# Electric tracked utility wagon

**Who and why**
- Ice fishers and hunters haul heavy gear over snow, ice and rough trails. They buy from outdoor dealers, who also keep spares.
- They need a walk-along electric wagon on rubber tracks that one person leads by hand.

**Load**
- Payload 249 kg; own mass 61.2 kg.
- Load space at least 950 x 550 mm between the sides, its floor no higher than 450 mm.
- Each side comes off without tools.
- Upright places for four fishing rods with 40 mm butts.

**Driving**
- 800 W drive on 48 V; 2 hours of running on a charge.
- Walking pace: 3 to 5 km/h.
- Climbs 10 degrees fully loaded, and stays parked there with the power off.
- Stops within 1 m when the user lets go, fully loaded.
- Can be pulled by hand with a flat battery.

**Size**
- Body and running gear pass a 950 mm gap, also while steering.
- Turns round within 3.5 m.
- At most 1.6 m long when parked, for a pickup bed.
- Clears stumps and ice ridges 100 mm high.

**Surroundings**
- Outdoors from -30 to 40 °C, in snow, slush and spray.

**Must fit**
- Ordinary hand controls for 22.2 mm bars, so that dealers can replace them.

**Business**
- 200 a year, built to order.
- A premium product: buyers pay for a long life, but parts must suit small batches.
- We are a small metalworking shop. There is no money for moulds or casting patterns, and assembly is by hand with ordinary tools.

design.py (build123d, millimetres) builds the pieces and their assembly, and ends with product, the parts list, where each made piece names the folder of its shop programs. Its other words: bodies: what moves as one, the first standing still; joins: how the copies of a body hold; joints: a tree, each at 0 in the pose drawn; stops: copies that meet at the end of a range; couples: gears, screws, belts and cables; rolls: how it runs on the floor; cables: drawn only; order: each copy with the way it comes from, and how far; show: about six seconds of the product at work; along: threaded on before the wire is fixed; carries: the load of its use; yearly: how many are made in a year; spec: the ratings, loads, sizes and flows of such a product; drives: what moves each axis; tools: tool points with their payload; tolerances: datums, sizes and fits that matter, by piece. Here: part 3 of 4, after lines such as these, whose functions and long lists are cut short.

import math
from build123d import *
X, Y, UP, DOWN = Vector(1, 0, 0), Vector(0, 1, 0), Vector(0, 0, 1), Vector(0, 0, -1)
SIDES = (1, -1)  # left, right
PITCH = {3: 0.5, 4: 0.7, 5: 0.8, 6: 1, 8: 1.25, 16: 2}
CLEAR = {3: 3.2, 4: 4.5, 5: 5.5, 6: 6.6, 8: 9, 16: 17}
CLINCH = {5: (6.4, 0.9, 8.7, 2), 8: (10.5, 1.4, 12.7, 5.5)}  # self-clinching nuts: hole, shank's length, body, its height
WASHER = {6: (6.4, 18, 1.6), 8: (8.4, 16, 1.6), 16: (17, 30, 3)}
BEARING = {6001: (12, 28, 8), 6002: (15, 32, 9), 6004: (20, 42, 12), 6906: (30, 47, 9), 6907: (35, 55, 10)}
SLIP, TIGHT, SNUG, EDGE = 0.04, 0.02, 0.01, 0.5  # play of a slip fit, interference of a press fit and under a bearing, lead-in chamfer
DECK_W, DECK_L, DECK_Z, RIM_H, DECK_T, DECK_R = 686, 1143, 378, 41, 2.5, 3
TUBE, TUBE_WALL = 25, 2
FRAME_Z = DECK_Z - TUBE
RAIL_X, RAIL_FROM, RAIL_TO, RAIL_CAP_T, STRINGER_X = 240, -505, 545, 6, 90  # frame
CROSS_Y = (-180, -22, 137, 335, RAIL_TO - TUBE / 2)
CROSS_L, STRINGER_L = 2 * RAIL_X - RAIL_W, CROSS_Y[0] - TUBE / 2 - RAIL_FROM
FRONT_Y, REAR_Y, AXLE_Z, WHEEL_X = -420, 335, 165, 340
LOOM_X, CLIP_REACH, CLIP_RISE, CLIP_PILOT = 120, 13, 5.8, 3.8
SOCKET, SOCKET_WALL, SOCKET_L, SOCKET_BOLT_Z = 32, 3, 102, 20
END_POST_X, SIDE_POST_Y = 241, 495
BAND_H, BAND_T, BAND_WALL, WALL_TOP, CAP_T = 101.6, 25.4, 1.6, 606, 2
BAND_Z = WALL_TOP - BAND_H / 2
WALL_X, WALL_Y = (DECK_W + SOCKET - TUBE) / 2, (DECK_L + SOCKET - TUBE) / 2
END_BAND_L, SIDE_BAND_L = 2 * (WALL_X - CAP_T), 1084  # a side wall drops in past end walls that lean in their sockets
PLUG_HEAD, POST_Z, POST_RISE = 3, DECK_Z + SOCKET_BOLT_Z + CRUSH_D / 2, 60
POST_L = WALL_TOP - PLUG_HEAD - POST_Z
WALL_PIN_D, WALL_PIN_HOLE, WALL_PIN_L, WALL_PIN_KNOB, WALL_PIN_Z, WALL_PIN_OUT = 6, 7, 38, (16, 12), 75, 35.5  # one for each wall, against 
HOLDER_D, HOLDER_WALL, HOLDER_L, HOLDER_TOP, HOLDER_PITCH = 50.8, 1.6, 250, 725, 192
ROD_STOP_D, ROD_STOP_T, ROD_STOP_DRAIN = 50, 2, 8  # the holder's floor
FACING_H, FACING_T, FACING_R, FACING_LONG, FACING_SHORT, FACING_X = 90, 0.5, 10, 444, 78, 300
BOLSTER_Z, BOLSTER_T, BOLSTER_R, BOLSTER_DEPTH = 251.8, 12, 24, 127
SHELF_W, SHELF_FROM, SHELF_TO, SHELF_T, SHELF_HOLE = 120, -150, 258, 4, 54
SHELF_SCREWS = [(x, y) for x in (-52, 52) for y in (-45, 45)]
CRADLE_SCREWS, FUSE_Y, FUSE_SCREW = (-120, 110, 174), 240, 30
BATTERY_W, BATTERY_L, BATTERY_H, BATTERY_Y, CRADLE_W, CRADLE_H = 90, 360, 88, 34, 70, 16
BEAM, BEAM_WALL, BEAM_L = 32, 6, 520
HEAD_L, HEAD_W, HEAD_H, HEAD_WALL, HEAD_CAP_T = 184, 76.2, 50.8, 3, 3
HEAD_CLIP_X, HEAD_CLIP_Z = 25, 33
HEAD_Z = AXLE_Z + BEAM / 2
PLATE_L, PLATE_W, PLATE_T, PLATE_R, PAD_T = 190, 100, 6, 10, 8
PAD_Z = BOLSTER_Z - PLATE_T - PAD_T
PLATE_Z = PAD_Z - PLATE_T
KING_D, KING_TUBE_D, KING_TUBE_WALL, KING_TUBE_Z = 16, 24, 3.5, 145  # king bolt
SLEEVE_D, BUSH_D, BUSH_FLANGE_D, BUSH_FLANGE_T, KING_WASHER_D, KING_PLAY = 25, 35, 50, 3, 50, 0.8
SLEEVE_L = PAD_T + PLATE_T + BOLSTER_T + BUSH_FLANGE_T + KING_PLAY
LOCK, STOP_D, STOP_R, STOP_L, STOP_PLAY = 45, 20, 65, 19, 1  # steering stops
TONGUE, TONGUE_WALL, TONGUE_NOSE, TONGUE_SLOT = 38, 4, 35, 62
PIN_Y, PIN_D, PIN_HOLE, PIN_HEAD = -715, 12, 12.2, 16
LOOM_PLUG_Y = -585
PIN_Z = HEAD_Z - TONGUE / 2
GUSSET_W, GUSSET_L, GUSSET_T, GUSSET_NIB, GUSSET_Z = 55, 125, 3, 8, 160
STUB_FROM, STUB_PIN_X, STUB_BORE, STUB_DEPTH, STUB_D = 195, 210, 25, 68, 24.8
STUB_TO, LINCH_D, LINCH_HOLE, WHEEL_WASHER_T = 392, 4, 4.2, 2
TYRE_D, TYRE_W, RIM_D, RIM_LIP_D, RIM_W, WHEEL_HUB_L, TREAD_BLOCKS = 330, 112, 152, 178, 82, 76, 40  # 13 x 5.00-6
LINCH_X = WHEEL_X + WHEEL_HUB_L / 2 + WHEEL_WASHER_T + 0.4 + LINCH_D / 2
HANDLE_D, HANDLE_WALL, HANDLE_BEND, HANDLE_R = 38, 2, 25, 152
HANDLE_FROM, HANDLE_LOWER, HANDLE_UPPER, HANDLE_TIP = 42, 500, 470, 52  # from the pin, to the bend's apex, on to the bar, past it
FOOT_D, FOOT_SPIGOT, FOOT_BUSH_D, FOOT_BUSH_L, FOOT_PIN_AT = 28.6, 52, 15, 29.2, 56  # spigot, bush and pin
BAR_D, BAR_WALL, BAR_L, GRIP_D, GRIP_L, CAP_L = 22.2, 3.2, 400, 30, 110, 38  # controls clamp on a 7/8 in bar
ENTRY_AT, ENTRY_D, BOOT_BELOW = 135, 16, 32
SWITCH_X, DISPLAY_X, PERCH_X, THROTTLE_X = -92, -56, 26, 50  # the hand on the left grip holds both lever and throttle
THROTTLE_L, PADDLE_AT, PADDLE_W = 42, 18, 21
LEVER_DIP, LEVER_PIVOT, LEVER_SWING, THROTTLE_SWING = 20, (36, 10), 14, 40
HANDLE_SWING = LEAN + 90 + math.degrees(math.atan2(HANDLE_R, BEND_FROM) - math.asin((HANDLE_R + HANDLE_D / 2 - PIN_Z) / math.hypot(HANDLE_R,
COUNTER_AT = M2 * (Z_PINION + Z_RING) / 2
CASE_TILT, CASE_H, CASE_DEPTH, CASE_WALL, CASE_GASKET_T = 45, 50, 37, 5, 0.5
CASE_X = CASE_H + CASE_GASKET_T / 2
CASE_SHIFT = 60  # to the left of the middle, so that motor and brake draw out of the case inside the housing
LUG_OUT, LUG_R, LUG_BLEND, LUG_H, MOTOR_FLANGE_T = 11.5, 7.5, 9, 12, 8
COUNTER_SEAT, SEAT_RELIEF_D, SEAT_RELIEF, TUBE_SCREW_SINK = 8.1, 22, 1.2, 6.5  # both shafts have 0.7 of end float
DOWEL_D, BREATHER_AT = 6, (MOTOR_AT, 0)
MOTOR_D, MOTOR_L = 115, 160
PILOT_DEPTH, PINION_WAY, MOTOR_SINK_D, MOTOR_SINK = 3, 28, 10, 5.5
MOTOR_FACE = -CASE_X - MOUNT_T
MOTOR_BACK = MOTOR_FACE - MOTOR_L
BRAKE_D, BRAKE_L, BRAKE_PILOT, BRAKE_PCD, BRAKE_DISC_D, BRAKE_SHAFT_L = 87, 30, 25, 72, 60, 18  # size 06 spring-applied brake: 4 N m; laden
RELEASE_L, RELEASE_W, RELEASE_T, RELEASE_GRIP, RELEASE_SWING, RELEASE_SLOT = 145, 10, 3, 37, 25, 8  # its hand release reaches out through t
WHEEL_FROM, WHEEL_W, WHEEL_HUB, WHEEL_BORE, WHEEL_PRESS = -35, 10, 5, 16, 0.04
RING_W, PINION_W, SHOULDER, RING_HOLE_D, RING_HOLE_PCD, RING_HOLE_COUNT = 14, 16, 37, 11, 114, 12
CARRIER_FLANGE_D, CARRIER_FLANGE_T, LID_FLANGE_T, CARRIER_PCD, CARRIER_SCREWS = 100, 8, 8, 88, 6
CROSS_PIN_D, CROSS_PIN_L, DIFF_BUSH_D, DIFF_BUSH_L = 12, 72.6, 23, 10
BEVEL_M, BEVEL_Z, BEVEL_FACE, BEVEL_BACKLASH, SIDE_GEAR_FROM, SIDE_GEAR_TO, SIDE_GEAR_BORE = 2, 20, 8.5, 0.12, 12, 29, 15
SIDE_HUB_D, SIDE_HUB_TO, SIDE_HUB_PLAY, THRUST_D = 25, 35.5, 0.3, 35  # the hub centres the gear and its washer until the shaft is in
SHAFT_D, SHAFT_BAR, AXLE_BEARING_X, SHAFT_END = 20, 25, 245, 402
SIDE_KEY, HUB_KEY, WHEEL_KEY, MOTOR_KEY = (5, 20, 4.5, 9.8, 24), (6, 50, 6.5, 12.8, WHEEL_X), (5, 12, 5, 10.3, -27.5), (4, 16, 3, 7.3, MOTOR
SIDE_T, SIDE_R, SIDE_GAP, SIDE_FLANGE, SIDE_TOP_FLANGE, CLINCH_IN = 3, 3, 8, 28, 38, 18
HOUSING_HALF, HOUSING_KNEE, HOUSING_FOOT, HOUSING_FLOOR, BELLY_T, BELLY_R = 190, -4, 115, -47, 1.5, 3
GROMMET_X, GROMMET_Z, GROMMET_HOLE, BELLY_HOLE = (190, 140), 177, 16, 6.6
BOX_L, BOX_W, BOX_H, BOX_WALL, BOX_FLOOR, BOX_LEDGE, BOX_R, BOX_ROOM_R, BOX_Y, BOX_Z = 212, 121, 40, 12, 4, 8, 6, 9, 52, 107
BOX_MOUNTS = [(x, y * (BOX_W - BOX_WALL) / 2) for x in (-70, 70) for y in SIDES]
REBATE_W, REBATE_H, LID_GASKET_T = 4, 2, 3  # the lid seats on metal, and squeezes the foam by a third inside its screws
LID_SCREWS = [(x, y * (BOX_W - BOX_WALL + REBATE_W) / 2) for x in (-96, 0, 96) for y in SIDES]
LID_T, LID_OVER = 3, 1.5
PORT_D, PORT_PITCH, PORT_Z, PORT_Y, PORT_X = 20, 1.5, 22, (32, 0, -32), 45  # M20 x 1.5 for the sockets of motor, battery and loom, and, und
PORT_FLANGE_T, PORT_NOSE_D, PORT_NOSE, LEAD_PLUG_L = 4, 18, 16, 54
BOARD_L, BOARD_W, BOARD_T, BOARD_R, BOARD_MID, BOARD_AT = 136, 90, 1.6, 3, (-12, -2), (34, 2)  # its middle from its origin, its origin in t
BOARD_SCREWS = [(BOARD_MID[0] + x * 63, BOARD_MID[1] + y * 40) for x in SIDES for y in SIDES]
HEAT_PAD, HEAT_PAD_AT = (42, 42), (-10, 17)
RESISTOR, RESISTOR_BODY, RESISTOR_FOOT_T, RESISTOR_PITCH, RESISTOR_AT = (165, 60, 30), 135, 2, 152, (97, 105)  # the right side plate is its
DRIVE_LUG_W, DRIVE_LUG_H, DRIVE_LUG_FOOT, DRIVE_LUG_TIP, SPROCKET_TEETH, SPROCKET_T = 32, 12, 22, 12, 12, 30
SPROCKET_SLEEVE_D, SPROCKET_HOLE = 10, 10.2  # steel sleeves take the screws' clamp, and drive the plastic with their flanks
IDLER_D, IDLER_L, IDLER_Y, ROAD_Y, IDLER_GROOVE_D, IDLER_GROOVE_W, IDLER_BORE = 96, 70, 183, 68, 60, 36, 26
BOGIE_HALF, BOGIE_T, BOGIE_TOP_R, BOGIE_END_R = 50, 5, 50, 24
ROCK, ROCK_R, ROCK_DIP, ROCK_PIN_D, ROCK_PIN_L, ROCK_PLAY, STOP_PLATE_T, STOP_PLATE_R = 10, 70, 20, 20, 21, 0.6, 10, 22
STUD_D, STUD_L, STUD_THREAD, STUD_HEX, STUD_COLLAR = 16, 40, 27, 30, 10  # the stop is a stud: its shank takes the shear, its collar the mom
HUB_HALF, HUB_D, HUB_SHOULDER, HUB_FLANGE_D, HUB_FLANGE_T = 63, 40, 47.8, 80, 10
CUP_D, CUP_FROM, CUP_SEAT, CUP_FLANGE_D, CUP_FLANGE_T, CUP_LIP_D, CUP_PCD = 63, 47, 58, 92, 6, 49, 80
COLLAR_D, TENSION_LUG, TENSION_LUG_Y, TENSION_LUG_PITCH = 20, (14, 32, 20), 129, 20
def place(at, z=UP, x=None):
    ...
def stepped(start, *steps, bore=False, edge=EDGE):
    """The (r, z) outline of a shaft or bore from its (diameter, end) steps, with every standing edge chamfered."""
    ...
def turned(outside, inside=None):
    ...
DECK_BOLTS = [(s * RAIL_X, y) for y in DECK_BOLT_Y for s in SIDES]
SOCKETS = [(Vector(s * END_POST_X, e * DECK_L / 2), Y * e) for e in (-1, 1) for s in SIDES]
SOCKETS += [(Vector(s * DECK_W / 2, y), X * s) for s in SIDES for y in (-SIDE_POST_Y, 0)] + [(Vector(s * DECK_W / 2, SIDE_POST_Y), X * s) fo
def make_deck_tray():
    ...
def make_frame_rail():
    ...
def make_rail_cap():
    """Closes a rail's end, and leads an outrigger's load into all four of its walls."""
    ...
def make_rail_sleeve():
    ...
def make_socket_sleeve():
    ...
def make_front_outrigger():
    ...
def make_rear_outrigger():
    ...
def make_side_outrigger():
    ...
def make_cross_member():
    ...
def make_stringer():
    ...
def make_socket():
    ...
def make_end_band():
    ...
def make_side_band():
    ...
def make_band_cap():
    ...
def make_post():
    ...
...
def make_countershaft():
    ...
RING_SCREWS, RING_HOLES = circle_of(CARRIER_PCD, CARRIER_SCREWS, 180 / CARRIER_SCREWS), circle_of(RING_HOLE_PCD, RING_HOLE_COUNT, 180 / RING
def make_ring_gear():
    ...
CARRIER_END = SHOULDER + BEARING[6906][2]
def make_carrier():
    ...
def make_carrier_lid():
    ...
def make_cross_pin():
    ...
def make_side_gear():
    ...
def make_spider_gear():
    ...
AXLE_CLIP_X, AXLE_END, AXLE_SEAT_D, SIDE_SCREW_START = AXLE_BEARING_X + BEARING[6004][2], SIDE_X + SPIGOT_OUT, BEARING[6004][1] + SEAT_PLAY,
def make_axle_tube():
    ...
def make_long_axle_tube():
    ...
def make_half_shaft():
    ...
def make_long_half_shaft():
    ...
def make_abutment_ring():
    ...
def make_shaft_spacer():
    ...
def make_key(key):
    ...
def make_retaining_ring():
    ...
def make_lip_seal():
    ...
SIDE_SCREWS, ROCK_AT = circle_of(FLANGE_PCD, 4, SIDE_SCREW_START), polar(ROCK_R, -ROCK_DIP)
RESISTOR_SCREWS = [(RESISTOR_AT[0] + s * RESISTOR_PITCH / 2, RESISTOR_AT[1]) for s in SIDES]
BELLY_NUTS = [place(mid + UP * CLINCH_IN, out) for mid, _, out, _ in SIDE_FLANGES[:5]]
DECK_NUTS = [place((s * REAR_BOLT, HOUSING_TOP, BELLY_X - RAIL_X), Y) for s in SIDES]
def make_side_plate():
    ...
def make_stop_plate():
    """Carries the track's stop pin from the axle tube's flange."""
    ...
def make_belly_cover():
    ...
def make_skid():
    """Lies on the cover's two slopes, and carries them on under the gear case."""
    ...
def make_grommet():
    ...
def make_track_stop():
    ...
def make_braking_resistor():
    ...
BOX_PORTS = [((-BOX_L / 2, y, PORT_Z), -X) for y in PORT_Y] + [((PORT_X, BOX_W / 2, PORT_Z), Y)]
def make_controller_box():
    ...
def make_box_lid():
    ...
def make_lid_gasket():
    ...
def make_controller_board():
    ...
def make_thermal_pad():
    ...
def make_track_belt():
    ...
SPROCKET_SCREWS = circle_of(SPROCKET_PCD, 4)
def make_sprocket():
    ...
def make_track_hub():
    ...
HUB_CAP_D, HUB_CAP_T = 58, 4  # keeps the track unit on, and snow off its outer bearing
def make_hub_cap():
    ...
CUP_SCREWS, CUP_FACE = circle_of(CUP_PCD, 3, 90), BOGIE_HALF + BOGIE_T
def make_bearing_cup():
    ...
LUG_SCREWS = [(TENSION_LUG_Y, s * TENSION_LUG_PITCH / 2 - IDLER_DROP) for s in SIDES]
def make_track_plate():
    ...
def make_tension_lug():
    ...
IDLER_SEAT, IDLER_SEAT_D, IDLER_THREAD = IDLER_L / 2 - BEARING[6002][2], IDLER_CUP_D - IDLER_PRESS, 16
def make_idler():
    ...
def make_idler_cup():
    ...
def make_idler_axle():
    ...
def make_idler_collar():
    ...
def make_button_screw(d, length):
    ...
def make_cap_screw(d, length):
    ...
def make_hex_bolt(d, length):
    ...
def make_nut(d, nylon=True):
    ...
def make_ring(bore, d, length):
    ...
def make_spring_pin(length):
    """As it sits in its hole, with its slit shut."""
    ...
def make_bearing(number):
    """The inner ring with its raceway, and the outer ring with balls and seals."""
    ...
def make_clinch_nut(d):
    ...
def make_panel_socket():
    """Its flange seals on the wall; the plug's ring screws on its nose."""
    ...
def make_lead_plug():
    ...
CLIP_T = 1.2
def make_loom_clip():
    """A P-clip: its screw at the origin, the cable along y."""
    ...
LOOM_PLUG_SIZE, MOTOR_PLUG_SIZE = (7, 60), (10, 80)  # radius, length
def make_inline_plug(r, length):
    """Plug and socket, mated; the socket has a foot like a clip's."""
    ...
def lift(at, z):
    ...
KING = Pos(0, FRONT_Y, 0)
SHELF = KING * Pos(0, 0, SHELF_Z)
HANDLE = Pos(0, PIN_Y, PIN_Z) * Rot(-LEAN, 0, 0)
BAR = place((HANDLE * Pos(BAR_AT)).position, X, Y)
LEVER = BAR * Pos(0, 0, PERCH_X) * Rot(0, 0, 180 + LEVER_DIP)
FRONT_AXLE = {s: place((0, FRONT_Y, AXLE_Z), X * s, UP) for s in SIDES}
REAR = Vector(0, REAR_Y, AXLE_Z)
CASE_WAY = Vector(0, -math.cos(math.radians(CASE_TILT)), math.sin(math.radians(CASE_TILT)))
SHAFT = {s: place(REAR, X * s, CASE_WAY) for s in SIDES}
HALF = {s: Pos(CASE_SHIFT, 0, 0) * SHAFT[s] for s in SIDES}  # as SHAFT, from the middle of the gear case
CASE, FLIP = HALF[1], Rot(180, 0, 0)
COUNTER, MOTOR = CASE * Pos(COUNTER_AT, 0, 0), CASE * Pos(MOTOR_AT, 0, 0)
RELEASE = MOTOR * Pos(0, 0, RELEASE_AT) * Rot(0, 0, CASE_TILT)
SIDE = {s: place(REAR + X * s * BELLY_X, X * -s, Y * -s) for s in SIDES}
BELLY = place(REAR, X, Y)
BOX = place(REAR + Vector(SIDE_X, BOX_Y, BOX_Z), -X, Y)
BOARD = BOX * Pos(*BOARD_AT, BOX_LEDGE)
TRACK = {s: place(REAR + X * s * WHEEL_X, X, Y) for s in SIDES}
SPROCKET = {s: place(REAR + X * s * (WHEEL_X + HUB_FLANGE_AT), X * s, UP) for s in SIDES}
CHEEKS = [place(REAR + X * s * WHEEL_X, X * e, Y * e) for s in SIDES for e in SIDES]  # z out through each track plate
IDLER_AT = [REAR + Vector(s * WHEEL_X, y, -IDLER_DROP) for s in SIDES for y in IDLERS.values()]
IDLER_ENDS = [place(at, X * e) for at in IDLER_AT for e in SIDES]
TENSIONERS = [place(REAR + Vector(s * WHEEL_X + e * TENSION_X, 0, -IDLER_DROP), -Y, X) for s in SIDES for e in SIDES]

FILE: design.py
END_BANDS = [place((-END_BAND_L / 2, e * (WALL_Y - BAND_T / 2), BAND_Z), X, DOWN) for e in (-1, 1)]
SIDE_BANDS = [place((s * (WALL_X - BAND_T / 2), -SIDE_BAND_L / 2, BAND_Z), Y, DOWN) for s in SIDES]
POSTS = [place(lift(at + out * SOCKET / 2, POST_Z), UP, out) for at, out in SOCKETS]
WALL_PINS = [at * place((0, s * SOCKET / 2, DECK_Z + WALL_PIN_Z - POST_Z), Y * s) for at, s in zip(POSTS[:8:2], (1, -1, -1, 1))]  # in the first post of each wall, pulled towards the near corner
HOLDERS = [Pos((k - 1.5) * HOLDER_PITCH, WALL_Y + HOLDER_D / 2, HOLDER_TOP - HOLDER_L) for k in range(4)]
CLIPS = [place((s * (LOOM_X + CLIP_REACH), y, FRAME_Z), DOWN, X * -s) for s, y in ((1, CROSS_Y[1]), (-1, CROSS_Y[1]), (-1, CROSS_Y[0]))]
CLIPS += [KING * Pos(0, 0, BOLSTER_Z) * place(LEG_CLIP, LEG_FACE, -Y), KING * place((HEAD_CLIP_X, -HEAD_W / 2, HEAD_Z + HEAD_CLIP_Z), -Y, DOWN)]
CLIPS += [place((x, CROSS_Y[3], FRAME_Z), DOWN, Y) for x in (LOOM_X + CLIP_REACH, 0)]
OUTRIGGERS = [place(lift(at + out * SOCKET, DECK_Z), out.cross(UP), -out) for at, out in SOCKETS]
BELLY_FIXINGS, DECK_FIXINGS = ([SIDE[s] * at for s in SIDES for at in nuts] for nuts in (BELLY_NUTS, DECK_NUTS))
PORTS = [BOX * place(at, out, UP) for at, out in BOX_PORTS]
GROMMETS = [place((x, REAR_Y - HOUSING_HALF, AXLE_Z + GROMMET_Z), -Y) for x in GROMMET_X]
LOOM_PLUG, MOTOR_PLUG = Pos(0, LOOM_PLUG_Y, HEAD_Z), place((-LOOM_X - CLIP_REACH, CROSS_Y[3], FRAME_Z), DOWN, -Y)
KING_TOP = PAD_Z + SLEEVE_L

if __name__ == "__main__":
    rail, cross_member, stringer, socket = make_frame_rail(), make_cross_member(), make_stringer(), make_socket()
    rail_cap, rail_sleeve, socket_sleeve, stop_plate = make_rail_cap(), make_rail_sleeve(), make_socket_sleeve(), make_stop_plate()
    front_outrigger, rear_outrigger, side_outrigger = make_front_outrigger(), make_rear_outrigger(), make_side_outrigger()
    end_band, side_band, band_cap, post, tall_post, post_plug = make_end_band(), make_side_band(), make_band_cap(), make_post(), make_tall_post(), make_post_plug()
    rod_holder, rod_stop, long_facing, short_facing = make_rod_holder(), make_rod_stop(), make_long_facing(), make_short_facing()
    head_cap, steering_stop, gusset, stub_axle, wheel_spacer = make_head_cap(), make_steering_stop(), make_gusset(), make_stub_axle(), make_wheel_spacer()
    tyre, rim, wheel_clip, grip = make_tyre(), make_rim(), make_wheel_clip(), make_grip()
    side_gear, spider_gear, abutment_ring, shaft_spacer = make_side_gear(), make_spider_gear(), make_abutment_ring(), make_shaft_spacer()
    side_plate, track_stop, belt, sprocket, hub, cup = make_side_plate(), make_track_stop(), make_track_belt(), make_sprocket(), make_track_hub(), make_bearing_cup()
    track_plate, tension_lug, idler, idler_axle, collar, hub_cap = make_track_plate(), make_tension_lug(), make_idler(), make_idler_axle(), make_idler_collar(), make_hub_cap()
    idler_cup = make_idler_cup()
    inner, outer = ({number: make_bearing(number)[k] for number in BEARING} for k in (0, 1))
    washer, nut = {d: make_ring(*size) for d, size in WASHER.items()}, {d: make_nut(d) for d in (5, 8, 16)}
    button = {size: make_button_screw(*size) for size in ((4, 12), (4.8, 13), (5, 8), (5, 12), (5, 16), (5, 20), (6, 12), (6, 25), (8, 40), (8, 45), (8, 55))}
    cap = {size: make_cap_screw(*size) for size in ((3, 6), (4, 40), (5, 16), (6, 16), (6, 20), (6, 25), (6, 30), (6, 40))}
    bolt = {size: make_hex_bolt(*size) for size in ((6, 70), (8, 20), (16, 150))}
    clinch_nut, grommet, loom_clip, jam_nut = {d: make_clinch_nut(d) for d in CLINCH}, make_grommet(), make_loom_clip(), make_nut(6, nylon=False)
    panel_socket, lead_plug, grease, sprocket_sleeve = make_panel_socket(), make_lead_plug(), make_gear_grease(), make_ring(WASHER[6][0], SPROCKET_SLEEVE_D, SPROCKET_T)
    wheel_bearings = [FRONT_AXLE[s] * Pos(0, 0, WHEEL_X + z) for s in SIDES for z in (-WHEEL_HUB_L / 2, WHEEL_SPACER_HALF)]
    deck_feet = [(x, y, FRAME_Z - BOLSTER_T) for x, y in DECK_BOLTS[:4]]

    assembly = Compound(children=[
        Pos(0, 0, DECK_Z) * make_deck_tray(),  # Deck tray-1

        *[place((s * RAIL_X, RAIL_FROM, FRAME_Z + TUBE / 2), Y, UP) * rail for s in SIDES],  # Frame rail
        *[place((s * RAIL_X, y, FRAME_Z + TUBE / 2), Y, UP) * rail_cap for s in SIDES for y in (RAIL_FROM - RAIL_CAP_T, RAIL_TO)],  # Rail cap
        *[place((-CROSS_L / 2, y, FRAME_Z + TUBE / 2), X, DOWN) * cross_member for y in CROSS_Y],  # Cross member
        *[place((s * STRINGER_X, RAIL_FROM, FRAME_Z + TUBE / 2), Y, UP) * stringer for s in SIDES],  # Stringer
        *[Pos(x, y, FRAME_Z + TUBE_WALL) * rail_sleeve for x, y in DECK_BOLTS],  # Rail sleeve
        *[at * front_outrigger for at in OUTRIGGERS[:2]],  # Front outrigger
        *[at * rear_outrigger for at in OUTRIGGERS[2:4]],  # Rear outrigger
        *[at * side_outrigger for at in OUTRIGGERS[4:]],  # Side outrigger
        *[place(lift(at + out * SOCKET / 2, DECK_Z), UP, out) * socket for at, out in SOCKETS],  # Socket
        *[place(lift(at, DECK_Z + SOCKET_BOLT_Z), out) * socket_sleeve for at, out in SOCKETS],  # Socket sleeve
        *[place(lift(at + out * SOCKET, DECK_Z + SOCKET_BOLT_Z), out) * button[8, 45] for at, out in SOCKETS],  # Socket screw
        *[place(lift(at - out * DECK_T, DECK_Z + SOCKET_BOLT_Z), -out) * nut[8] for at, out in SOCKETS],  # Socket nut
        *[Pos(x, y, DECK_Z + DECK_T) * button[8, 55] for x, y in DECK_BOLTS[:4]],  # Bolster screw
        *[Pos(x, y, DECK_Z + DECK_T) * button[8, 40] for x, y in DECK_BOLTS[4:]],  # Deck screw, thread lock
        *[place(at, DOWN) * washer[8] for at in deck_feet],  # Deck washer
        *[place(at, DOWN) * Pos(0, 0, WASHER[8][2]) * nut[8] for at in deck_feet],  # Deck nut
        *[at * loom_clip for at in CLIPS],  # Loom clip
        *[at * Pos(0, 0, CLIP_T) * button[4.8, 13] for at in [*CLIPS, LOOM_PLUG, MOTOR_PLUG]],  # Clip screw
        LOOM_PLUG * make_inline_plug(*LOOM_PLUG_SIZE),  # Loom plug-1
        MOTOR_PLUG * make_inline_plug(*MOTOR_PLUG_SIZE),  # Motor plug-1

        *[at * end_band for at in END_BANDS],  # End band
        *[at * side_band for at in SIDE_BANDS],  # Side band
        *[at * Pos(0, 0, z) * band_cap for bands, length in ((END_BANDS, END_BAND_L), (SIDE_BANDS, SIDE_BAND_L)) for at in bands for z in (-CAP_T, length)],  # Band cap
        *[at * post for at in POSTS[:8]],  # Post
        *[at * tall_post for at in POSTS[8:]],  # Tall post
        *[at * Pos(0, 0, POST_L + POST_RISE * (k >= 8)) * post_plug for k, at in enumerate(POSTS)],  # Post plug
        *[at * make_wall_pin() for at in WALL_PINS],  # Wall pin
        *[at * rod_holder for at in HOLDERS],  # Rod holder
        *[at * Pos(0, 0, -ROD_STOP_T) * rod_stop for at in HOLDERS],  # Rod stop
        place((0, -WALL_Y, BAND_Z), -Y, X) * long_facing,  # Long facing-1
        *[place((s * WALL_X, e * SIDE_POST_Y / 2, BAND_Z), X * s, Y) * long_facing for s in SIDES for e in SIDES],  # Long facing
        *[place((s * FACING_X, -WALL_Y, BAND_Z), -Y, X) * short_facing for s in SIDES],  # Short facing

        KING * Pos(0, 0, BOLSTER_Z) * make_bolster(),  # Bolster-1
        KING * Pos(0, 0, BOLSTER_Z - PLATE_T) * make_upper_plate(),  # Upper steering plate-1
        SHELF * make_king_bush(),  # King bush-1
        SHELF * make_battery_plate(),  # Battery plate-1
        *[SHELF * Pos(x, y, SHELF_T) * button[6, 12] for x, y in SHELF_SCREWS],  # Battery plate screw, thread lock
        SHELF * Pos(0, 0, SHELF_T) * make_battery_cradle(),  # Battery cradle-1
        SHELF * Pos(0, 0, SHELF_T + CRADLE_H) * make_battery(),  # Battery-1
        SHELF * Pos(0, FUSE_Y, SHELF_T) * make_fuse_holder(),  # Fuse holder-1
        *[SHELF * place((x, y, 0), DOWN) * button[5, 12] for x, y in [(0, y) for y in CRADLE_SCREWS] + [(s * FUSE_SCREW, FUSE_Y) for s in SIDES]],  # Cradle screw, thread lock

        FRONT_AXLE[1] * make_axle_beam(),  # Axle beam-1
        KING * place((0, 0, HEAD_Z + HEAD_H / 2), X, UP) * make_steering_head(),  # Steering head-1
        *[KING * place((s * HEAD_L / 2, 0, HEAD_Z + HEAD_H / 2), X * s, UP) * head_cap for s in SIDES],  # Head cap
        KING * Pos(0, 0, KING_TUBE_Z) * make_king_tube(),  # King tube-1
        KING * Pos(0, 0, PLATE_Z) * make_lower_plate(),  # Lower steering plate-1
        *[KING * Pos(s * STOP_R, 0, PLATE_Z) * steering_stop for s in SIDES],  # Steering stop
        place((0, PIN_Y - TONGUE_NOSE, PIN_Z), Y, UP) * make_tongue(),  # Tongue-1
        *[KING * place((s * TONGUE / 2, -BEAM / 2, GUSSET_Z), UP * -s, X * s) * gusset for s in SIDES],  # Gusset
        KING * Pos(0, 0, PAD_Z) * make_thrust_pad(),  # Thrust pad-1
        KING * Pos(0, 0, PAD_Z) * make_king_sleeve(),  # King sleeve-1
        KING * Pos(0, 0, KING_TOP) * make_ring(CLEAR[KING_D], KING_WASHER_D, 3),  # King washer-1
        KING * Pos(0, 0, KING_TOP + 3) * bolt[16, 150],  # King bolt-1
        KING * place((0, 0, KING_TUBE_Z), DOWN) * washer[16],  # King nut washer-1
        KING * place((0, 0, KING_TUBE_Z - WASHER[16][2]), DOWN) * nut[16],  # King nut-1
        *[FRONT_AXLE[s] * stub_axle for s in SIDES],  # Stub axle
        *[KING * Pos(s * STUB_PIN_X, 0, AXLE_Z) * make_spring_pin(BEAM) for s in SIDES],  # Stub pin
        *[FRONT_AXLE[s] * Pos(0, 0, WHEEL_X) * tyre for s in SIDES],  # Tyre
        *[FRONT_AXLE[s] * Pos(0, 0, WHEEL_X) * rim for s in SIDES],  # Rim
        *[at * inner[6004] for at in wheel_bearings],  # Wheel bearing inner
        *[at * outer[6004] for at in wheel_bearings],  # Wheel bearing outer
        *[FRONT_AXLE[s] * Pos(0, 0, WHEEL_X) * wheel_spacer for s in SIDES],  # Wheel spacer
        *[FRONT_AXLE[s] * Pos(0, 0, WHEEL_X + WHEEL_HUB_L / 2) * make_ring(20.2, 28, WHEEL_WASHER_T) for s in SIDES],  # Wheel washer
        *[KING * Pos(s * LINCH_X, 0, AXLE_Z) * wheel_clip for s in SIDES],  # Wheel clip

        HANDLE * make_handle_tube(),  # Handle tube-1
        HANDLE * make_handle_foot(),  # Handle foot-1
        HANDLE * place((0, 0, FOOT_PIN_AT), X) * make_spring_pin(40),  # Foot pin-1
        HANDLE * place((0, 0, 0), X) * make_handle_bush(),  # Handle bush-1
        place((0, PIN_Y, PIN_Z), X, (0, -1, -1)) * make_hinge_pin(),  # Hinge pin-1
        place((0, PIN_Y, PIN_Z), X, (0, -1, -1)) * make_pin_bail(),  # Pin bail-1
        BAR * Pos(0, 0, -BAR_L / 2) * make_t_bar(),  # T-bar-1
        HANDLE * place(BAR_AT + UPPER_WAY * HANDLE_TIP, UPPER_WAY) * make_handle_cap(),  # Handle cap-1
        HANDLE * place(BOOT_AT, UPPER_FRONT, UPPER_WAY) * make_splitter_boot(),  # Splitter boot-1
        HANDLE * place((0, HANDLE_D / 2, ENTRY_AT), Y, UP) * make_entry_grommet(),  # Entry grommet-1
        *[BAR * place((0, 0, s * BAR_L / 2), UP * s) * grip for s in SIDES],  # Grip
        BAR * Pos(0, 0, DISPLAY_X) * make_display(),  # Display-1
        BAR * Pos(0, 0, THROTTLE_X) * make_throttle_housing(),  # Throttle housing-1
        BAR * Pos(0, 0, THROTTLE_X + PADDLE_AT) * make_throttle_paddle(),  # Throttle paddle-1
        LEVER * make_lever_perch(),  # Lever perch-1
        LEVER * make_lever_blade(),  # Dead-man lever-1
        BAR * Pos(0, 0, SWITCH_X) * make_direction_switch(),  # Direction switch-1

        CASE * Pos(0, 0, -CASE_GASKET_T / 2) * make_gear_case(),  # Gear case-1
        HALF[-1] * Pos(0, 0, -CASE_GASKET_T / 2) * make_gear_cover(),  # Gear cover-1
        CASE * Pos(0, 0, -CASE_GASKET_T / 2) * make_case_gasket(),  # Case gasket-1
        *[CASE * Pos(x, y, -LUG_H) * turned(stepped(0, (DOWEL_D, 20), edge=0.6)) for x, y in CASE_DOWELS],  # Case dowel
        *[CASE * Pos(x, y, LUG_H + CASE_GASKET_T / 2) * cap[6, 25] for x, y in CASE_BOLTS],  # Case screw, thread lock
        CASE * Pos(BREATHER_AT[0], -BREATHER_AT[1], CASE_X) * make_breather(),  # Breather-1
        *[CASE * Pos(0, 0, z) * grease for z in (CASE_GASKET_T / 2 + GREASE_FROM, -CASE_GASKET_T / 2 - CASE_DEPTH)],  # Gear grease
        MOTOR * make_motor(),  # Motor-1
        MOTOR * make_motor_rotor(),  # Motor rotor-1
        MOTOR * Pos(0, 0, -CASE_X) * make_motor_plate(),  # Motor plate-1
        *[MOTOR * Pos(x, y, -CASE_X - MOTOR_SINK) * cap[5, 16] for x, y in MOTOR_SCREWS],  # Motor screw, thread lock
        *[MOTOR * Pos(x, y, MOTOR_FLANGE_T - CASE_X) * cap[6, 20] for x, y in MOUNT_SCREWS],  # Motor plate screw, thread lock
        MOTOR * Pos(0, 0, MOTOR_FACE) * make_motor_pinion(),  # Motor pinion-1
        MOTOR * make_brake(),  # Brake-1
        MOTOR * make_brake_disc(),  # Brake disc-1
        RELEASE * make_brake_release(),  # Brake release-1
        *[MOTOR * place((x, y, MOTOR_BACK - BRAKE_L), DOWN) * cap[4, 40] for x, y in BRAKE_SCREWS],  # Brake screw, thread lock
        COUNTER * make_countershaft(),  # Countershaft-1
        COUNTER * Pos(0, 0, WHEEL_FROM) * make_first_wheel(),  # First wheel-1
        COUNTER * make_key(WHEEL_KEY),  # Wheel key-1
        *[HALF[s] * Pos(COUNTER_AT, 0, SHOULDER) * inner[6001] for s in SIDES],  # Counter bearing inner
        *[HALF[s] * Pos(COUNTER_AT, 0, SHOULDER) * outer[6001] for s in SIDES],  # Counter bearing outer
        CASE * make_ring_gear(),  # Ring gear-1
        HALF[-1] * make_carrier(),  # Carrier-1
        CASE * make_carrier_lid(),  # Carrier lid-1
        *[CASE * Pos(x, y, RING_W / 2 + LID_FLANGE_T) * cap[6, 30] for x, y in RING_SCREWS],  # Carrier screw, thread lock
        CASE * place((0, 0, 0), X) * make_cross_pin(),  # Cross pin-1
        *[CASE * place((0, 0, 0), X * s, UP) * Rot(0, 0, 180 / BEVEL_Z) * spider_gear for s in SIDES],  # Spider gear
        *[HALF[s] * side_gear for s in SIDES],  # Side gear
        *[HALF[s] * Pos(0, 0, SIDE_GEAR_TO + 0.1) * make_ring(SIDE_HUB_D + 0.2, THRUST_D, 1) for s in SIDES],  # Thrust washer
        *[HALF[s] * Pos(0, 0, CARRIER_END - DIFF_BUSH_L) * make_ring(SHAFT_D + SLIP, DIFF_BUSH_D + 2 * TIGHT, DIFF_BUSH_L) for s in SIDES],  # Carrier bush
        *[HALF[s] * Pos(0, 0, SHOULDER) * inner[6906] for s in SIDES],  # Carrier bearing inner
        *[HALF[s] * Pos(0, 0, SHOULDER) * outer[6906] for s in SIDES],  # Carrier bearing outer
        SHAFT[1] * make_axle_tube(),  # Axle tube-1
        SHAFT[-1] * make_long_axle_tube(),  # Long axle tube-1
        *[HALF[s] * place((x, y, CASE_X - CASE_H + CASE_DEPTH + TUBE_SCREW_SINK), DOWN) * cap[6, 16] for s in SIDES for x, y in TUBE_SCREWS],  # Tube screw, thread lock
        SHAFT[1] * make_half_shaft(),  # Half shaft-1
        SHAFT[-1] * make_long_half_shaft(),  # Long half shaft-1
        *[SHAFT[s] * abutment_ring for s in SIDES],  # Abutment ring
        *[HALF[s] * make_key(SIDE_KEY) for s in SIDES],  # Side key
        *[SHAFT[s] * make_key(HUB_KEY) for s in SIDES],  # Hub key
        *[SHAFT[s] * Pos(0, 0, AXLE_BEARING_X) * inner[6004] for s in SIDES],  # Axle bearing inner
        *[SHAFT[s] * Pos(0, 0, AXLE_BEARING_X) * outer[6004] for s in SIDES],  # Axle bearing outer
        *[SHAFT[s] * Pos(0, 0, AXLE_CLIP_X + 0.05) * make_retaining_ring() for s in SIDES],  # Retaining ring
        *[SHAFT[s] * Pos(0, 0, AXLE_END - 7) * make_lip_seal() for s in SIDES],  # Lip seal
        *[SHAFT[s] * shaft_spacer for s in SIDES],  # Shaft spacer

        *[SIDE[s] * side_plate for s in SIDES],  # Side plate
        *[SIDE[s] * Pos(0, 0, -STOP_PLATE_T) * stop_plate for s in SIDES],  # Stop plate
        *[SIDE[s] * place((x, y, -STOP_PLATE_T), DOWN) * button[6, 25] for s in SIDES for x, y in SIDE_SCREWS],  # Side screw, thread lock
        *[SIDE[s] * place((*ROCK_AT, -STOP_PLATE_T), DOWN) * track_stop for s in SIDES],  # Track stop
        *[SIDE[s] * Pos(*ROCK_AT, SIDE_T) * washer[STUD_D] for s in SIDES],  # Track stop washer
        *[SIDE[s] * Pos(*ROCK_AT, SIDE_T + WASHER[STUD_D][2]) * nut[STUD_D] for s in SIDES],  # Track stop nut
        SIDE[-1] * Pos(*RESISTOR_AT, SIDE_T) * make_braking_resistor(),  # Braking resistor-1
        *[SIDE[-1] * place((x, y, 0), DOWN) * button[5, 12] for x, y in RESISTOR_SCREWS],  # Resistor screw, thread lock
        *[SIDE[-1] * Pos(x, y, SIDE_T + RESISTOR_FOOT_T) * make_nut(5, nylon=False) for x, y in RESISTOR_SCREWS],  # Resistor nut
        *[at * Pos(0, 0, -SIDE_T) * FLIP * clinch_nut[5] for at in BELLY_FIXINGS],  # Clinch nut
        *[at * Pos(0, 0, -SIDE_T) * FLIP * clinch_nut[8] for at in DECK_FIXINGS],  # Deck clinch nut
        BELLY * make_belly_cover(),  # Belly cover-1
        BELLY * Pos(0, 0, CASE_SHIFT) * make_skid(),  # Skid-1
        *[at * Pos(0, 0, BELLY_T) * button[5, 8] for at in BELLY_FIXINGS],  # Belly screw, thread lock
        *[at * grommet for at in GROMMETS],  # Grommet
        BOX * make_controller_box(),  # Controller box-1
        *[BOX * place((x, y, -SIDE_T), DOWN) * make_button_screw(4, 10) for x, y in BOX_MOUNTS],  # Box screw, thread lock
        BOARD * Pos(*HEAT_PAD_AT, BOX_FLOOR - BOX_LEDGE) * make_thermal_pad(),  # Thermal pad-1
        BOARD * make_controller_board(),  # Controller board-1
        *[BOARD * Pos(x, y, BOARD_T) * cap[3, 6] for x, y in BOARD_SCREWS],  # Board screw, thread lock
        PORTS[0] * panel_socket,  # Motor socket-1
        PORTS[1] * panel_socket,  # Battery socket-1
        PORTS[2] * panel_socket,  # Loom socket-1
        PORTS[3] * panel_socket,  # Resistor socket-1
        PORTS[0] * lead_plug,  # Motor lead plug-1
        PORTS[1] * lead_plug,  # Battery lead plug-1
        PORTS[2] * lead_plug,  # Loom lead plug-1
        PORTS[3] * lead_plug,  # Resistor lead plug-1
        BOX * Pos(0, 0, BOX_H - REBATE_H) * make_lid_gasket(),  # Lid gasket-1
        BOX * Pos(0, 0, BOX_H) * make_box_lid(),  # Box lid-1
        *[BOX * Pos(x, y, BOX_H + LID_T) * button[4, 12] for x, y in LID_SCREWS],  # Lid screw, thread lock

        *[TRACK[s] * belt for s in SIDES],  # Track belt
        *[SHAFT[s] * Pos(0, 0, WHEEL_X) * hub for s in SIDES],  # Track hub
        *[SPROCKET[s] * sprocket for s in SIDES],  # Sprocket
        *[SPROCKET[s] * Pos(x, y, 0) * sprocket_sleeve for s in SIDES for x, y in SPROCKET_SCREWS],  # Sprocket sleeve
        *[SPROCKET[s] * Pos(x, y, SPROCKET_T) * washer[6] for s in SIDES for x, y in SPROCKET_SCREWS],  # Sprocket washer
        *[SPROCKET[s] * Pos(x, y, SPROCKET_T + WASHER[6][2]) * cap[6, 40] for s in SIDES for x, y in SPROCKET_SCREWS],  # Sprocket screw, thread lock
        *[SHAFT[s] * Pos(0, 0, WHEEL_X + HUB_HALF) * hub_cap for s in SIDES],  # Hub cap
        *[SHAFT[s] * Pos(0, 0, WHEEL_X + HUB_HALF + HUB_CAP_T) * bolt[8, 20] for s in SIDES],  # End bolt, thread lock
        *[TRACK[s] * Pos(0, 0, z) * track_plate for s in SIDES for z in (BOGIE_HALF, -CUP_FACE)],  # Track plate
        *[at * cup for at in CHEEKS],  # Bearing cup
        *[at * Pos(0, 0, HUB_SHOULDER) * inner[6907] for at in CHEEKS],  # Hub bearing inner
        *[at * Pos(0, 0, HUB_SHOULDER) * outer[6907] for at in CHEEKS],  # Hub bearing outer
        *[at * Pos(x, y, CUP_FACE + CUP_FLANGE_T) * button[5, 20] for at in CHEEKS for x, y in CUP_SCREWS],  # Cup screw
        *[at * place((x, y, BOGIE_HALF), DOWN) * nut[5] for at in CHEEKS for x, y in CUP_SCREWS],  # Cup nut
        *[place(at, X) * idler for at in IDLER_AT],  # Idler
        *[at * idler_cup for at in IDLER_ENDS],  # Idler cup
        *[place(at, X) * idler_axle for at in IDLER_AT],  # Idler axle
        *[at * Pos(0, 0, IDLER_SEAT) * inner[6002] for at in IDLER_ENDS],  # Idler bearing inner
        *[at * Pos(0, 0, IDLER_SEAT) * outer[6002] for at in IDLER_ENDS],  # Idler bearing outer
        *[at * collar for at in IDLER_ENDS],  # Idler collar
        *[at * Pos(0, 0, CUP_FACE) * washer[8] for at in IDLER_ENDS],  # Idler washer
        *[at * Pos(0, 0, CUP_FACE + WASHER[8][2]) * bolt[8, 20] for at in IDLER_ENDS],  # Idler bolt, thread lock
        *[at * Pos(0, 0, -TENSION_LUG_Y - TENSION_LUG[2] / 2) * tension_lug for at in TENSIONERS],  # Tension lug
        *[place(REAR + Vector(s * WHEEL_X + e * CUP_FACE, y, z), X * e) * button[5, 16] for s in SIDES for e in SIDES for y, z in LUG_SCREWS],  # Lug screw, thread lock
        *[at * Pos(0, 0, 70 + COLLAR_D / 2 - IDLER_Y) * Rot(0, 0, 30) * bolt[6, 70] for at in TENSIONERS],  # Tension screw
        *[at * Pos(0, 0, TENSION_LUG[2] / 2 - TENSION_LUG_Y) * Rot(0, 0, 30) * jam_nut for at in TENSIONERS],  # Tension nut
    ])


# ---------------------------------------------------------------- the product
def named(name, *numbers):
    return [f"{name}-{k}" for k in numbers or (1,)]


def every(name, count, group=0):
    """The copies of a name in its group-th run of count."""
    return named(name, *range(group * count + 1, (group + 1) * count + 1))


def one_each(number, *names):
    return [f"{name}-{number}" for name in names]


def made(material, finish, *names, **more):
    return {name: {"folder": name.lower().replace(" ", "_").replace("-", "_"), "material": material, "finish": finish, **more} for name in names}


def standard(size, *names, finish="stainless steel"):
    return {name: {"bought": size, "finish": finish} for name in names}


def bought(what, material, finish, grams, **more):
    return {"bought": what, "material": material, "finish": finish, "grams": grams, **more}


def thread(d, start, end, male=False, pitch=None):
    return {"male": male, "d": d, "pitch": pitch or PITCH[d], "from": start, "to": end}


def put(copies, way=None, travel=0):
    step = {"put": [copies] if isinstance(copies, str) else copies}
    return {**step, "from": way, "travel": travel} if way else step


def group(name, *steps):
    return {"group": name, "steps": list(steps)}


def fix(kind, first, others):
    return [[first, other, kind] for other in ([others] if isinstance(others, str) else others)]


def hinge(name, on, moves, at, axis=X, **more):
    return {"name": name, "type": "hinge", "on": on, "moves": moves, "at": at, "axis": axis, **more}


def point(frame, *at):
    return (frame * Pos(*at)).position


def way(frame, *along):
    return (point(frame, *along) - frame.position).normalized()


def via(body, frame, at, along):
    return [body, point(frame, *at), way(frame, *along)]


def bearing(name, number):
    return one_each(number, f"{name} bearing inner", f"{name} bearing outer")


def idler_bolts(ends, side):
    return put(named("Idler washer", *ends), side, 10), put(named("Idler bolt, thread lock", *ends), side, 25)


HANDS, AXLE_HALVES = {1: "left", -1: "right"}, {1: ("Axle tube-1", "Half shaft-1"), -1: ("Long axle tube-1", "Long half shaft-1")}

WALLS = {"front wall": ("End band-1", (1, 2)), "rear wall": ("End band-2", (3, 4)), "left wall": ("Side band-1", (5, 6, 9)), "right wall": ("Side band-2", (7, 8, 10))}
FACINGS = {"front wall": ["Long facing-1", *every("Short facing", 2)], "rear wall": [], "left wall": named("Long facing", 2, 3), "right wall": named("Long facing", 4, 5)}
POST_NAMES = dict(enumerate(every("Post", 8) + every("Tall post", 2), 1))
OUTRIGGER_NAMES = [*every("Front outrigger", 2), *every("Rear outrigger", 2), *every("Side outrigger", 6)]
OUTRIGGER_ROOTS = named("Rail cap", 1, 3, 2, 4) + [f"Frame rail-{1 + (at.X < 0)}" for at, _ in SOCKETS[4:]]
MOTOR_NAME = "brushed permanent-magnet DC motor 48 V 800 W 3000 rpm, 115 x 160, IEC 63 B14, with shaft seal, 130 C thermal cut-out, suppression capacitors and a second shaft end"
BRAKE_NAME = "sealed spring-applied brake 4 N m, 48 V 20 W, opens from 34 V, with latching hand release and release switch"
BATTERY_NAME = "lithium-ion battery 48 V 13 Ah with protection board, separate charge port, thermistor led out, key switch, USB outlet and cradle"
PORT_POLES = {"Motor": "2 poles 45 A and 6 pins 2 A", "Battery": "2 poles 30 A and 2 signal pins", "Loom": "8 pins 2 A", "Resistor": "2 poles 30 A"}
PORT_THREADS = [thread(PORT_D, [0, 0, 0], [0, 0, -BOX_WALL], True, PORT_PITCH), thread(PORT_NOSE_D, [0, 0, PORT_FLANGE_T], [0, 0, PORT_NOSE], True, 1)]
WHEEL_NAME, PIN_NAME = "pneumatic turf wheel 13 x 5.00-6", "wire-lock pin 12 x 44"
THROTTLE_NAME, LEVER_NAME = "Hall thumb throttle 5 V with return spring and bar clamp", "dead-man lever with normally open switch, return spring and bar clamp"
MOTOR_TORQUE, MOTOR_RPM, GEAR_EFFICIENCY, PEAK_FACTOR, PAYLOAD = 2.55, 3000, 0.93, 2, 249  # the board gives the motor twice its 20 A for 10 s

PIECES = {
    **made("aluminium 5052-H32", "aluminium", "Deck tray", "Band cap", "Bolster", "Upper steering plate", "Lower steering plate", "Battery plate", "Head cap", "Gusset", "Side plate", "Belly cover", "Box lid", "Hub cap",
           "Rod stop", "Skid"),
    **made("aluminium 6061-T6", "aluminium", "Frame rail", "Cross member", "Stringer", "Socket", "Post", "Tall post", "Rod holder", "Rail cap", "Axle beam", "Steering head", "King tube", "Steering stop", "Tongue",
           "Wheel spacer", "T-bar", "Gear case", "Gear cover", "Axle tube", "Controller box", "Track hub", "Bearing cup", "Track plate", "Tension lug", "Idler collar",
           "Rail sleeve", "Socket sleeve", "Front outrigger", "Rear outrigger", "Side outrigger", "Stop plate", "Idler axle", "Long axle tube", "Motor plate", "Idler cup"),
    **made("aluminium 6063-T6", "aluminium", "End band", "Side band", "Handle tube"),
    **made("stainless steel 303", "stainless steel", "King sleeve", "Stub axle", "Shaft spacer", "Track stop"),
    **made("case-hardening steel 16MnCr5", "steel", "Motor pinion", "First wheel", "Countershaft", "Ring gear", "Cross pin"),
    **made("steel C45", "steel", "Carrier", "Carrier lid", "Abutment ring"),
    **made("alloy steel 42CrMo4", "zinc steel", "Half shaft", "Long half shaft", "Handle foot"),
    **made("HDPE", "black plastic", "Thrust pad", "Sprocket", "Idler"),
    **made("acetal (POM)", "black plastic", "King bush"),
    **made("phosphor bronze", "bronze", "Handle bush"),
    **made("PVC", "#1d3029 plastic", "Long facing", "Short facing"),
    **made("card", "#8a7b5a plastic", "Case gasket"),  # oil-proof gasket paper
    **made("foam", "black rubber", "Lid gasket"),  # closed-cell EPDM sponge
    **made("FR4", "green plastic", "Controller board"),
    **standard("ISO7380 M8x40", "Deck screw, thread lock"),
    **standard("ISO7380 M8x45", "Socket screw"),
    **standard("ISO7380 M8x55", "Bolster screw"),
    **standard("ISO7380 M6x12", "Battery plate screw, thread lock"),
    **standard("ISO7380 M6x25", "Side screw, thread lock"),
    **standard("ISO7380 M5x8", "Belly screw, thread lock"),
    **standard("ISO7380 M5x12", "Cradle screw, thread lock", "Resistor screw, thread lock"),
    **standard("ISO7380 M5x16", "Lug screw, thread lock"),
    **standard("ISO7380 M5x20", "Cup screw"),
    **standard("ISO7380 M4x10", "Box screw, thread lock"),
    **standard("ISO7380 M4x12", "Lid screw, thread lock"),
    **standard("TAPPING 4.8x13", "Clip screw"),
    **standard("ISO4762 M3x6", "Board screw, thread lock"),
    **standard("ISO4762 M4x40", "Brake screw, thread lock"),
    **standard("ISO4762 M5x16", "Motor screw, thread lock"),
    **standard("ISO4762 M6x16", "Tube screw, thread lock"),
    **standard("ISO4762 M6x20", "Motor plate screw, thread lock"),
    **standard("ISO4762 M6x25", "Case screw, thread lock"),
    **standard("ISO4762 M6x30", "Carrier screw, thread lock"),
    **standard("ISO4762 M6x40", "Sprocket screw, thread lock"),
    **standard("ISO4017 M6x70", "Tension screw"),
    **standard("ISO4017 M8x20", "End bolt, thread lock", "Idler bolt, thread lock"),
    **standard("ISO4017 M16x150", "King bolt"),
    **standard("ISO4032 M5", "Resistor nut"),
    **standard("ISO4032 M6", "Tension nut"),
    **standard("ISO7040 M5", "Cup nut"),
    **standard("ISO7040 M8", "Socket nut", "Deck nut"),
    **standard("ISO7040 M16", "King nut", "Track stop nut"),
    **standard("ISO7089 M8", "Deck washer", "Idler washer"),
    **standard("ISO7089 M16", "King nut washer", "Track stop washer"),
    **standard("CLINCH M5", "Clinch nut"),
    **standard("ISO2338 6x20", "Case dowel", finish="steel"),
    **standard("BEARING 6001", "Counter bearing inner", "Counter bearing outer", finish="steel"),  # with C3 clearance
    **standard("BEARING 6002", "Idler bearing inner", "Idler bearing outer"),  # with C3 clearance; these and the 6004 are stainless and sealed on both sides
    **standard("BEARING 6004", "Wheel bearing inner", "Wheel bearing outer", "Axle bearing inner", "Axle bearing outer"),
    "Carrier bearing inner": bought("ball bearing 6906 C3, 30 x 47 x 9", "bearing steel 100Cr6", "steel", 17),
    "Carrier bearing outer": bought("ball bearing 6906 C3, 30 x 47 x 9", "bearing steel 100Cr6", "steel", 31),
    "Hub bearing inner": bought("sealed ball bearing S6907-2RS C3, 35 x 55 x 10", "stainless steel 420", "stainless steel", 26),
    "Hub bearing outer": bought("sealed ball bearing S6907-2RS C3, 35 x 55 x 10", "stainless steel 420", "stainless steel", 48),
    "King washer": bought("ISO 7093 large washer M16, 17 x 50 x 3", "stainless steel 304", "stainless steel", 41),
    "Sprocket washer": bought("ISO 7093 large washer M6, 6.4 x 18 x 1.6", "stainless steel 304", "stainless steel", 2.8),
    "Sprocket sleeve": bought("spacer sleeve 10 x 6.4 x 30", "stainless steel 304", "stainless steel", 11),
    "Deck clinch nut": bought("self-clinching nut M8 for a 10.5 hole", "stainless steel 304", "stainless steel", 4, threads=[thread(8, [0, 0, -CLINCH[8][1]], [0, 0, CLINCH[8][3]])]),
    "Wheel washer": bought("DIN 988 support washer 20 x 28 x 2", "stainless steel 304", "stainless steel", 5),
    "Stub pin": bought("ISO 8752 spring pin 6 x 32", "stainless spring steel 301", "stainless steel", 4.5),
    "Foot pin": bought("ISO 8752 spring pin 6 x 40", "stainless spring steel 301", "stainless steel", 5.6),
    "Wheel clip": bought("DIN 11024 R-clip 4 for a 20 shaft", "stainless spring steel 301", "stainless steel", 15, flexible=True),
    "Hinge pin": bought(PIN_NAME, "stainless steel 304", "stainless steel", 58),
    "Pin bail": bought(PIN_NAME, "stainless spring steel 301", "stainless steel", 6, flexible=True),
    "Post plug": bought("ribbed plug for square tube 25 x 2", "HDPE", "black plastic", 4),
    "Wall pin": bought("detent pin 6 x 38 with spring balls, knob and cord", "stainless steel 304", "stainless steel", 27),
    "Tyre": bought(WHEEL_NAME, "rubber NR", "black rubber", 1500),
    "Rim": bought(WHEEL_NAME, "steel DC01", "#b9b9b0 paint", 950),
    "Grip": bought("foam grip 22 x 110, closed end", "foam", "black rubber", 14),
    "Handle cap": bought("vinyl end cap 38 x 38", "TPE", "#c8323c plastic", 11),
    "Splitter boot": bought("four-way loom connector, moulded in a push-in boot", "rubber EPDM", "black rubber", 12),
    "Entry grommet": bought("saddle grommet 13 in 16", "rubber EPDM", "black rubber", 3),
    "Grommet": bought("slit grommet 10 in 16", "rubber EPDM", "black rubber", 2),
    "Loom clip": bought("nylon P-clip 9", "PA6", "black plastic", 1),
    "Loom plug": bought("keyed waterproof in-line plug and socket, 8 pins, 2 A", "PA6", "black plastic", 14),
    "Motor plug": bought(f"keyed waterproof in-line plug and socket, {PORT_POLES['Motor']}", "PA6", "black plastic", 38),
    **{f"{lead} socket": bought(f"keyed waterproof panel socket M20 x 1.5 with seal and pigtail, {poles}", "PA6", "black plastic", 20, threads=PORT_THREADS) for lead, poles in PORT_POLES.items()},
    **{f"{lead} lead plug": bought(f"keyed waterproof cable plug with screw ring, {poles}", "PA6", "black plastic", 25, threads=[{**PORT_THREADS[1], "male": False}]) for lead, poles in PORT_POLES.items()},
    "Display": bought("handlebar display 5 V 0.2 W with charge gauge, five speed settings and bar clamp", "ASA", "black plastic", 55),
    "Throttle housing": bought(THROTTLE_NAME, "PA6", "black plastic", 20),
    "Throttle paddle": bought(THROTTLE_NAME, "PA6", "black plastic", 13),
    "Lever perch": bought(LEVER_NAME, "aluminium A380", "black paint", 50),
    "Dead-man lever": bought(LEVER_NAME, "aluminium A380", "black paint", 38),
    "Direction switch": bought("two-way handlebar switch 5 V with bar clamp", "PA6", "black plastic", 45),
    "Battery": bought(BATTERY_NAME, "ASA", "black plastic", 3600),
    "Battery cradle": bought(BATTERY_NAME, "PA6-GF30", "black plastic", 280, threads=[thread(5, [0, y, 0], [0, y, 11]) for y in CRADLE_SCREWS]),
    "Fuse holder": bought("sealed two-pole fuse holder with blade fuse 30 A 58 V in the plus lead", "PA6", "#d9661f plastic", 45, threads=[thread(5, [s * FUSE_SCREW, 0, 0], [s * FUSE_SCREW, 0, 10]) for s in SIDES]),
    "Motor": bought(MOTOR_NAME, "mild steel S235", "black paint", 3100, threads=[*[thread(5, [x, y, MOTOR_FACE], [x, y, MOTOR_FACE - MOTOR_THREAD]) for x, y in MOTOR_SCREWS],
                                                                                 *[thread(4, [x, y, MOTOR_BACK], [x, y, MOTOR_BACK + MOTOR_THREAD]) for x, y in BRAKE_SCREWS]]),
    "Motor rotor": bought(MOTOR_NAME, "steel C45", "steel", 2100),
    "Brake": bought(BRAKE_NAME, "mild steel S235", "zinc steel", 720),
    "Brake disc": bought(BRAKE_NAME, "steel C45", "steel", 70),
    "Brake release": bought(BRAKE_NAME, "mild steel S235", "#e0b820 paint", 60),
    "Braking resistor": bought("sealed aluminium-housed braking resistor 2.4 ohm 200 W, self-protecting, 165 x 60 x 30, with lead", "aluminium 6063-T6", "aluminium", 420),
    "Side gear": bought("hardened differential side gear, mitre, module 2, 20 teeth, hub 25, keyed bore 15", "case-hardening steel 16MnCr5", "steel", 110),
    "Spider gear": bought("hardened differential pinion, mitre, module 2, 20 teeth, bore 12", "case-hardening steel 16MnCr5", "steel", 88),
    "Thrust washer": bought("bronze thrust washer 25 x 35 x 1", "phosphor bronze", "bronze", 4),
    "Carrier bush": bought("wrapped bronze bush 20 x 23 x 10", "phosphor bronze", "bronze", 9),
    "Wheel key": bought("DIN 6885 A parallel key 5 x 5 x 12", "steel C45", "steel", 2),
    "Side key": bought("DIN 6885 A parallel key 5 x 5 x 20", "steel C45", "steel", 4),
    "Hub key": bought("DIN 6885 A parallel key 6 x 6 x 50", "stainless steel 316", "stainless steel", 14),
    "Retaining ring": bought("DIN 472 retaining ring (circlip) 42 x 1.75", "spring steel", "blackened steel", 6, flexible=True),
    "Lip seal": bought("radial lip seal 25 x 42 x 7", "rubber NBR", "black rubber", 9),
    "Breather": bought("breather vent M8", "stainless steel 304", "stainless steel", 8, threads=[thread(8, [0, 0, 0], [0, 0, -8], male=True)]),
    "Gear grease": {"bought": "synthetic EP gear grease NLGI 1, -50 to 130 C, 100 g", "finish": "#c8a040 plastic", "grams": 100},  # sealed in for life
    "Thermal pad": bought("self-adhesive silicone thermal pad 42 x 42 x 4.5", "silicone", "#8fa3c0 plastic", 20),
    "Track belt": bought("corded rubber track 127 x 40 x 28 with centre drive lugs", "rubber NR", "black rubber", 2350),
}

BODIES = {
    "frame": [],
    "front axle": [*one_each(1, "Axle beam", "Steering head", "King tube", "Lower steering plate", "Tongue", "Thrust pad", "King sleeve", "King washer", "King bolt", "King nut washer", "King nut", "Loom plug"),
                   "Loom clip-5", *named("Clip screw", 5, 8),
                   *[copy for name in ("Head cap", "Steering stop", "Gusset", "Stub axle", "Stub pin", "Wheel spacer", "Wheel washer", "Wheel clip") for copy in every(name, 2)], *every("Wheel bearing inner", 4)],
    "handle": [*one_each(1, "Handle tube", "Handle foot", "Foot pin", "Handle bush", "T-bar", "Handle cap", "Splitter boot", "Entry grommet", "Display", "Throttle housing", "Lever perch", "Direction switch"), *every("Grip", 2)],
    "pin": one_each(1, "Hinge pin", "Pin bail"),
    "battery": ["Battery-1"],
    "throttle": ["Throttle paddle-1"],
    "lever": ["Dead-man lever-1"],
    "rotor": one_each(1, "Motor rotor", "Motor pinion", "Brake disc"),
    "brake release": ["Brake release-1"],
    "countershaft": [*one_each(1, "Countershaft", "First wheel", "Wheel key"), *every("Counter bearing inner", 2)],
    "carrier": [*one_each(1, "Ring gear", "Carrier", "Carrier lid", "Cross pin"), *every("Carrier screw, thread lock", CARRIER_SCREWS), *every("Carrier bush", 2), *every("Carrier bearing inner", 2)],
    "upper spider": ["Spider gear-1"],
    "lower spider": ["Spider gear-2"],
}
JOINS = [
    # TIG seams, stitched where they lie on the tray
    *fix("weld", "Deck tray-1", [*every("Frame rail", 2), *every("Cross member", 5), *every("Stringer", 2), *every("Socket", 10)]),
    *[join for rail in every("Frame rail", 2) for join in fix("weld", rail, every("Cross member", 5))],
    *fix("weld", "Cross member-1", every("Stringer", 2)),
    *[join for k in (0, 1) for join in fix("weld", f"Frame rail-{k + 1}", every("Rail cap", 2, k))],
    *[join for k, root in enumerate(OUTRIGGER_ROOTS) for join in fix("weld", OUTRIGGER_NAMES[k], ["Deck tray-1", root, f"Socket-{k + 1}"])],
    *fix("weld", "Belly cover-1", "Skid-1"),
    *fix("weld", "Bolster-1", "Upper steering plate-1"),  # two 40 mm seams at the middle of the long edges, away from the bends
    *fix("weld", "Axle beam-1", ["Steering head-1", "King tube-1", "Tongue-1", *every("Gusset", 2)]),
    *fix("weld", "Steering head-1", ["Lower steering plate-1", "Tongue-1", *every("Head cap", 2)]),
    *fix("weld", "Tongue-1", every("Gusset", 2)),
    *fix("weld", "Lower steering plate-1", every("Steering stop", 2)),
    *fix("weld", "Handle tube-1", "T-bar-1"),
    *fix("weld", "End band-2", every("Rod holder", 4)),
    *[[f"Rod holder-{k}", f"Rod stop-{k}", "weld"] for k in range(1, 5)],
    *fix("glue", "Controller box-1", "Thermal pad-1"),
    *fix("glue", "Handle tube-1", "Handle foot-1"),  # epoxy and a pin; the epoxy also keeps water from between steel and aluminium
    *fix("glue", "Motor rotor-1", "Motor pinion-1"),  # retaining compound; the key takes the torque
    *fix("linked", "Hinge pin-1", "Pin bail-1"),  # hooked in the head; the other end springs into the tip's hole
    *fix("press", "Bolster-1", "King bush-1"),  # when the cold slackens it, the king washer keeps it by its flange
    *fix("press", "Handle foot-1", one_each(1, "Handle bush", "Foot pin")),
    *[[f"Stub axle-{k}", f"Stub pin-{k}", "press"] for k in (1, 2)],  # spring pins, drawn at their holes' size
    *fix("press", "Handle tube-1", one_each(1, "Handle cap", "Splitter boot", "Entry grommet")),  # boot and grommet have a bead inside the tube; drawn plain
    *fix("press", "T-bar-1", every("Grip", 2)),
    *fix("clamp", "T-bar-1", one_each(1, "Display", "Throttle housing", "Lever perch", "Direction switch")),
    *fix("press", "Countershaft-1", ["First wheel-1", *every("Counter bearing inner", 2)]),
    *fix("press", "Gear case-1", every("Case dowel", 2)),
    *fix("rests", "Gear grease-1", "Gear cover-1"), *fix("rests", "Gear grease-2", "Gear case-1"),
    *fix("press", "Carrier-1", one_each(2, "Carrier bush", "Carrier bearing inner")),
    *fix("press", "Carrier lid-1", one_each(1, "Carrier bush", "Carrier bearing inner")),
    *[[post, f"Post plug-{k}", "press"] for k, post in POST_NAMES.items()],  # their ribs grip; drawn plain
]
JOINTS = [
    hinge("steering", "frame", "front axle", [0, FRONT_Y, BOLSTER_Z], UP, range=[-LOCK, LOCK], after={"handle": 45}),
    hinge("handle", "front axle", "handle", HANDLE.position, range=[0, HANDLE_SWING], holds_by="hand"),
    hinge("pin", "front axle", "pin", HANDLE.position, range=BAIL_SWING, holds_by="hand"),  # it turns freely, and pulls out once its bail is opened
    hinge("throttle", "handle", "throttle", point(BAR, 0, 0, THROTTLE_X + PADDLE_AT), range=[0, THROTTLE_SWING], holds_by="hand"),  # this and the lever return by their own springs
    hinge("dead-man lever", "handle", "lever", point(LEVER, LEVER_PIVOT[0], 0, LEVER_PIVOT[1]), way(LEVER, 0, -1, 0), range=[0, LEVER_SWING], holds_by="hand"),
    {"name": "battery", "type": "slide", "on": "frame", "moves": "battery", "at": point(SHELF, 0, BATTERY_Y, SHELF_T + CRADLE_H), "axis": -Y, "range": [0, RAIL_L], "comes_out": True,
     "after": {"handle": 100}, "holds_by": ["Battery-1", "Battery cradle-1"]},  # the pack's key lock bolts it to the cradle; the bolt is inside the unit
    hinge("drive", "frame", "carrier", CASE.position),
    hinge("countershaft", "frame", "countershaft", COUNTER.position),
    hinge("motor", "frame", "rotor", point(MOTOR, 0, 0, MOTOR_FACE - MOTOR_L / 2)),
    hinge("brake release", "frame", "brake release", RELEASE.position, -X, range=[0, RELEASE_SWING], holds_by=["Brake-1", "Brake release-1"]),  # ramp, latch and stops are inside the unit
    hinge("differential", "carrier", "upper spider", point(CASE, 22, 0, 0), CASE_WAY),
    hinge("lower spider", "carrier", "lower spider", point(CASE, -22, 0, 0), CASE_WAY),
]
STOPS = [{"joint": "steering", "at": s * LOCK, "between": ["Steering stop-1", "Upper steering plate-1"]} for s in SIDES]
STOPS += [{"joint": "handle", "at": 0, "between": ["Handle tube-1", "End band-1"]}]
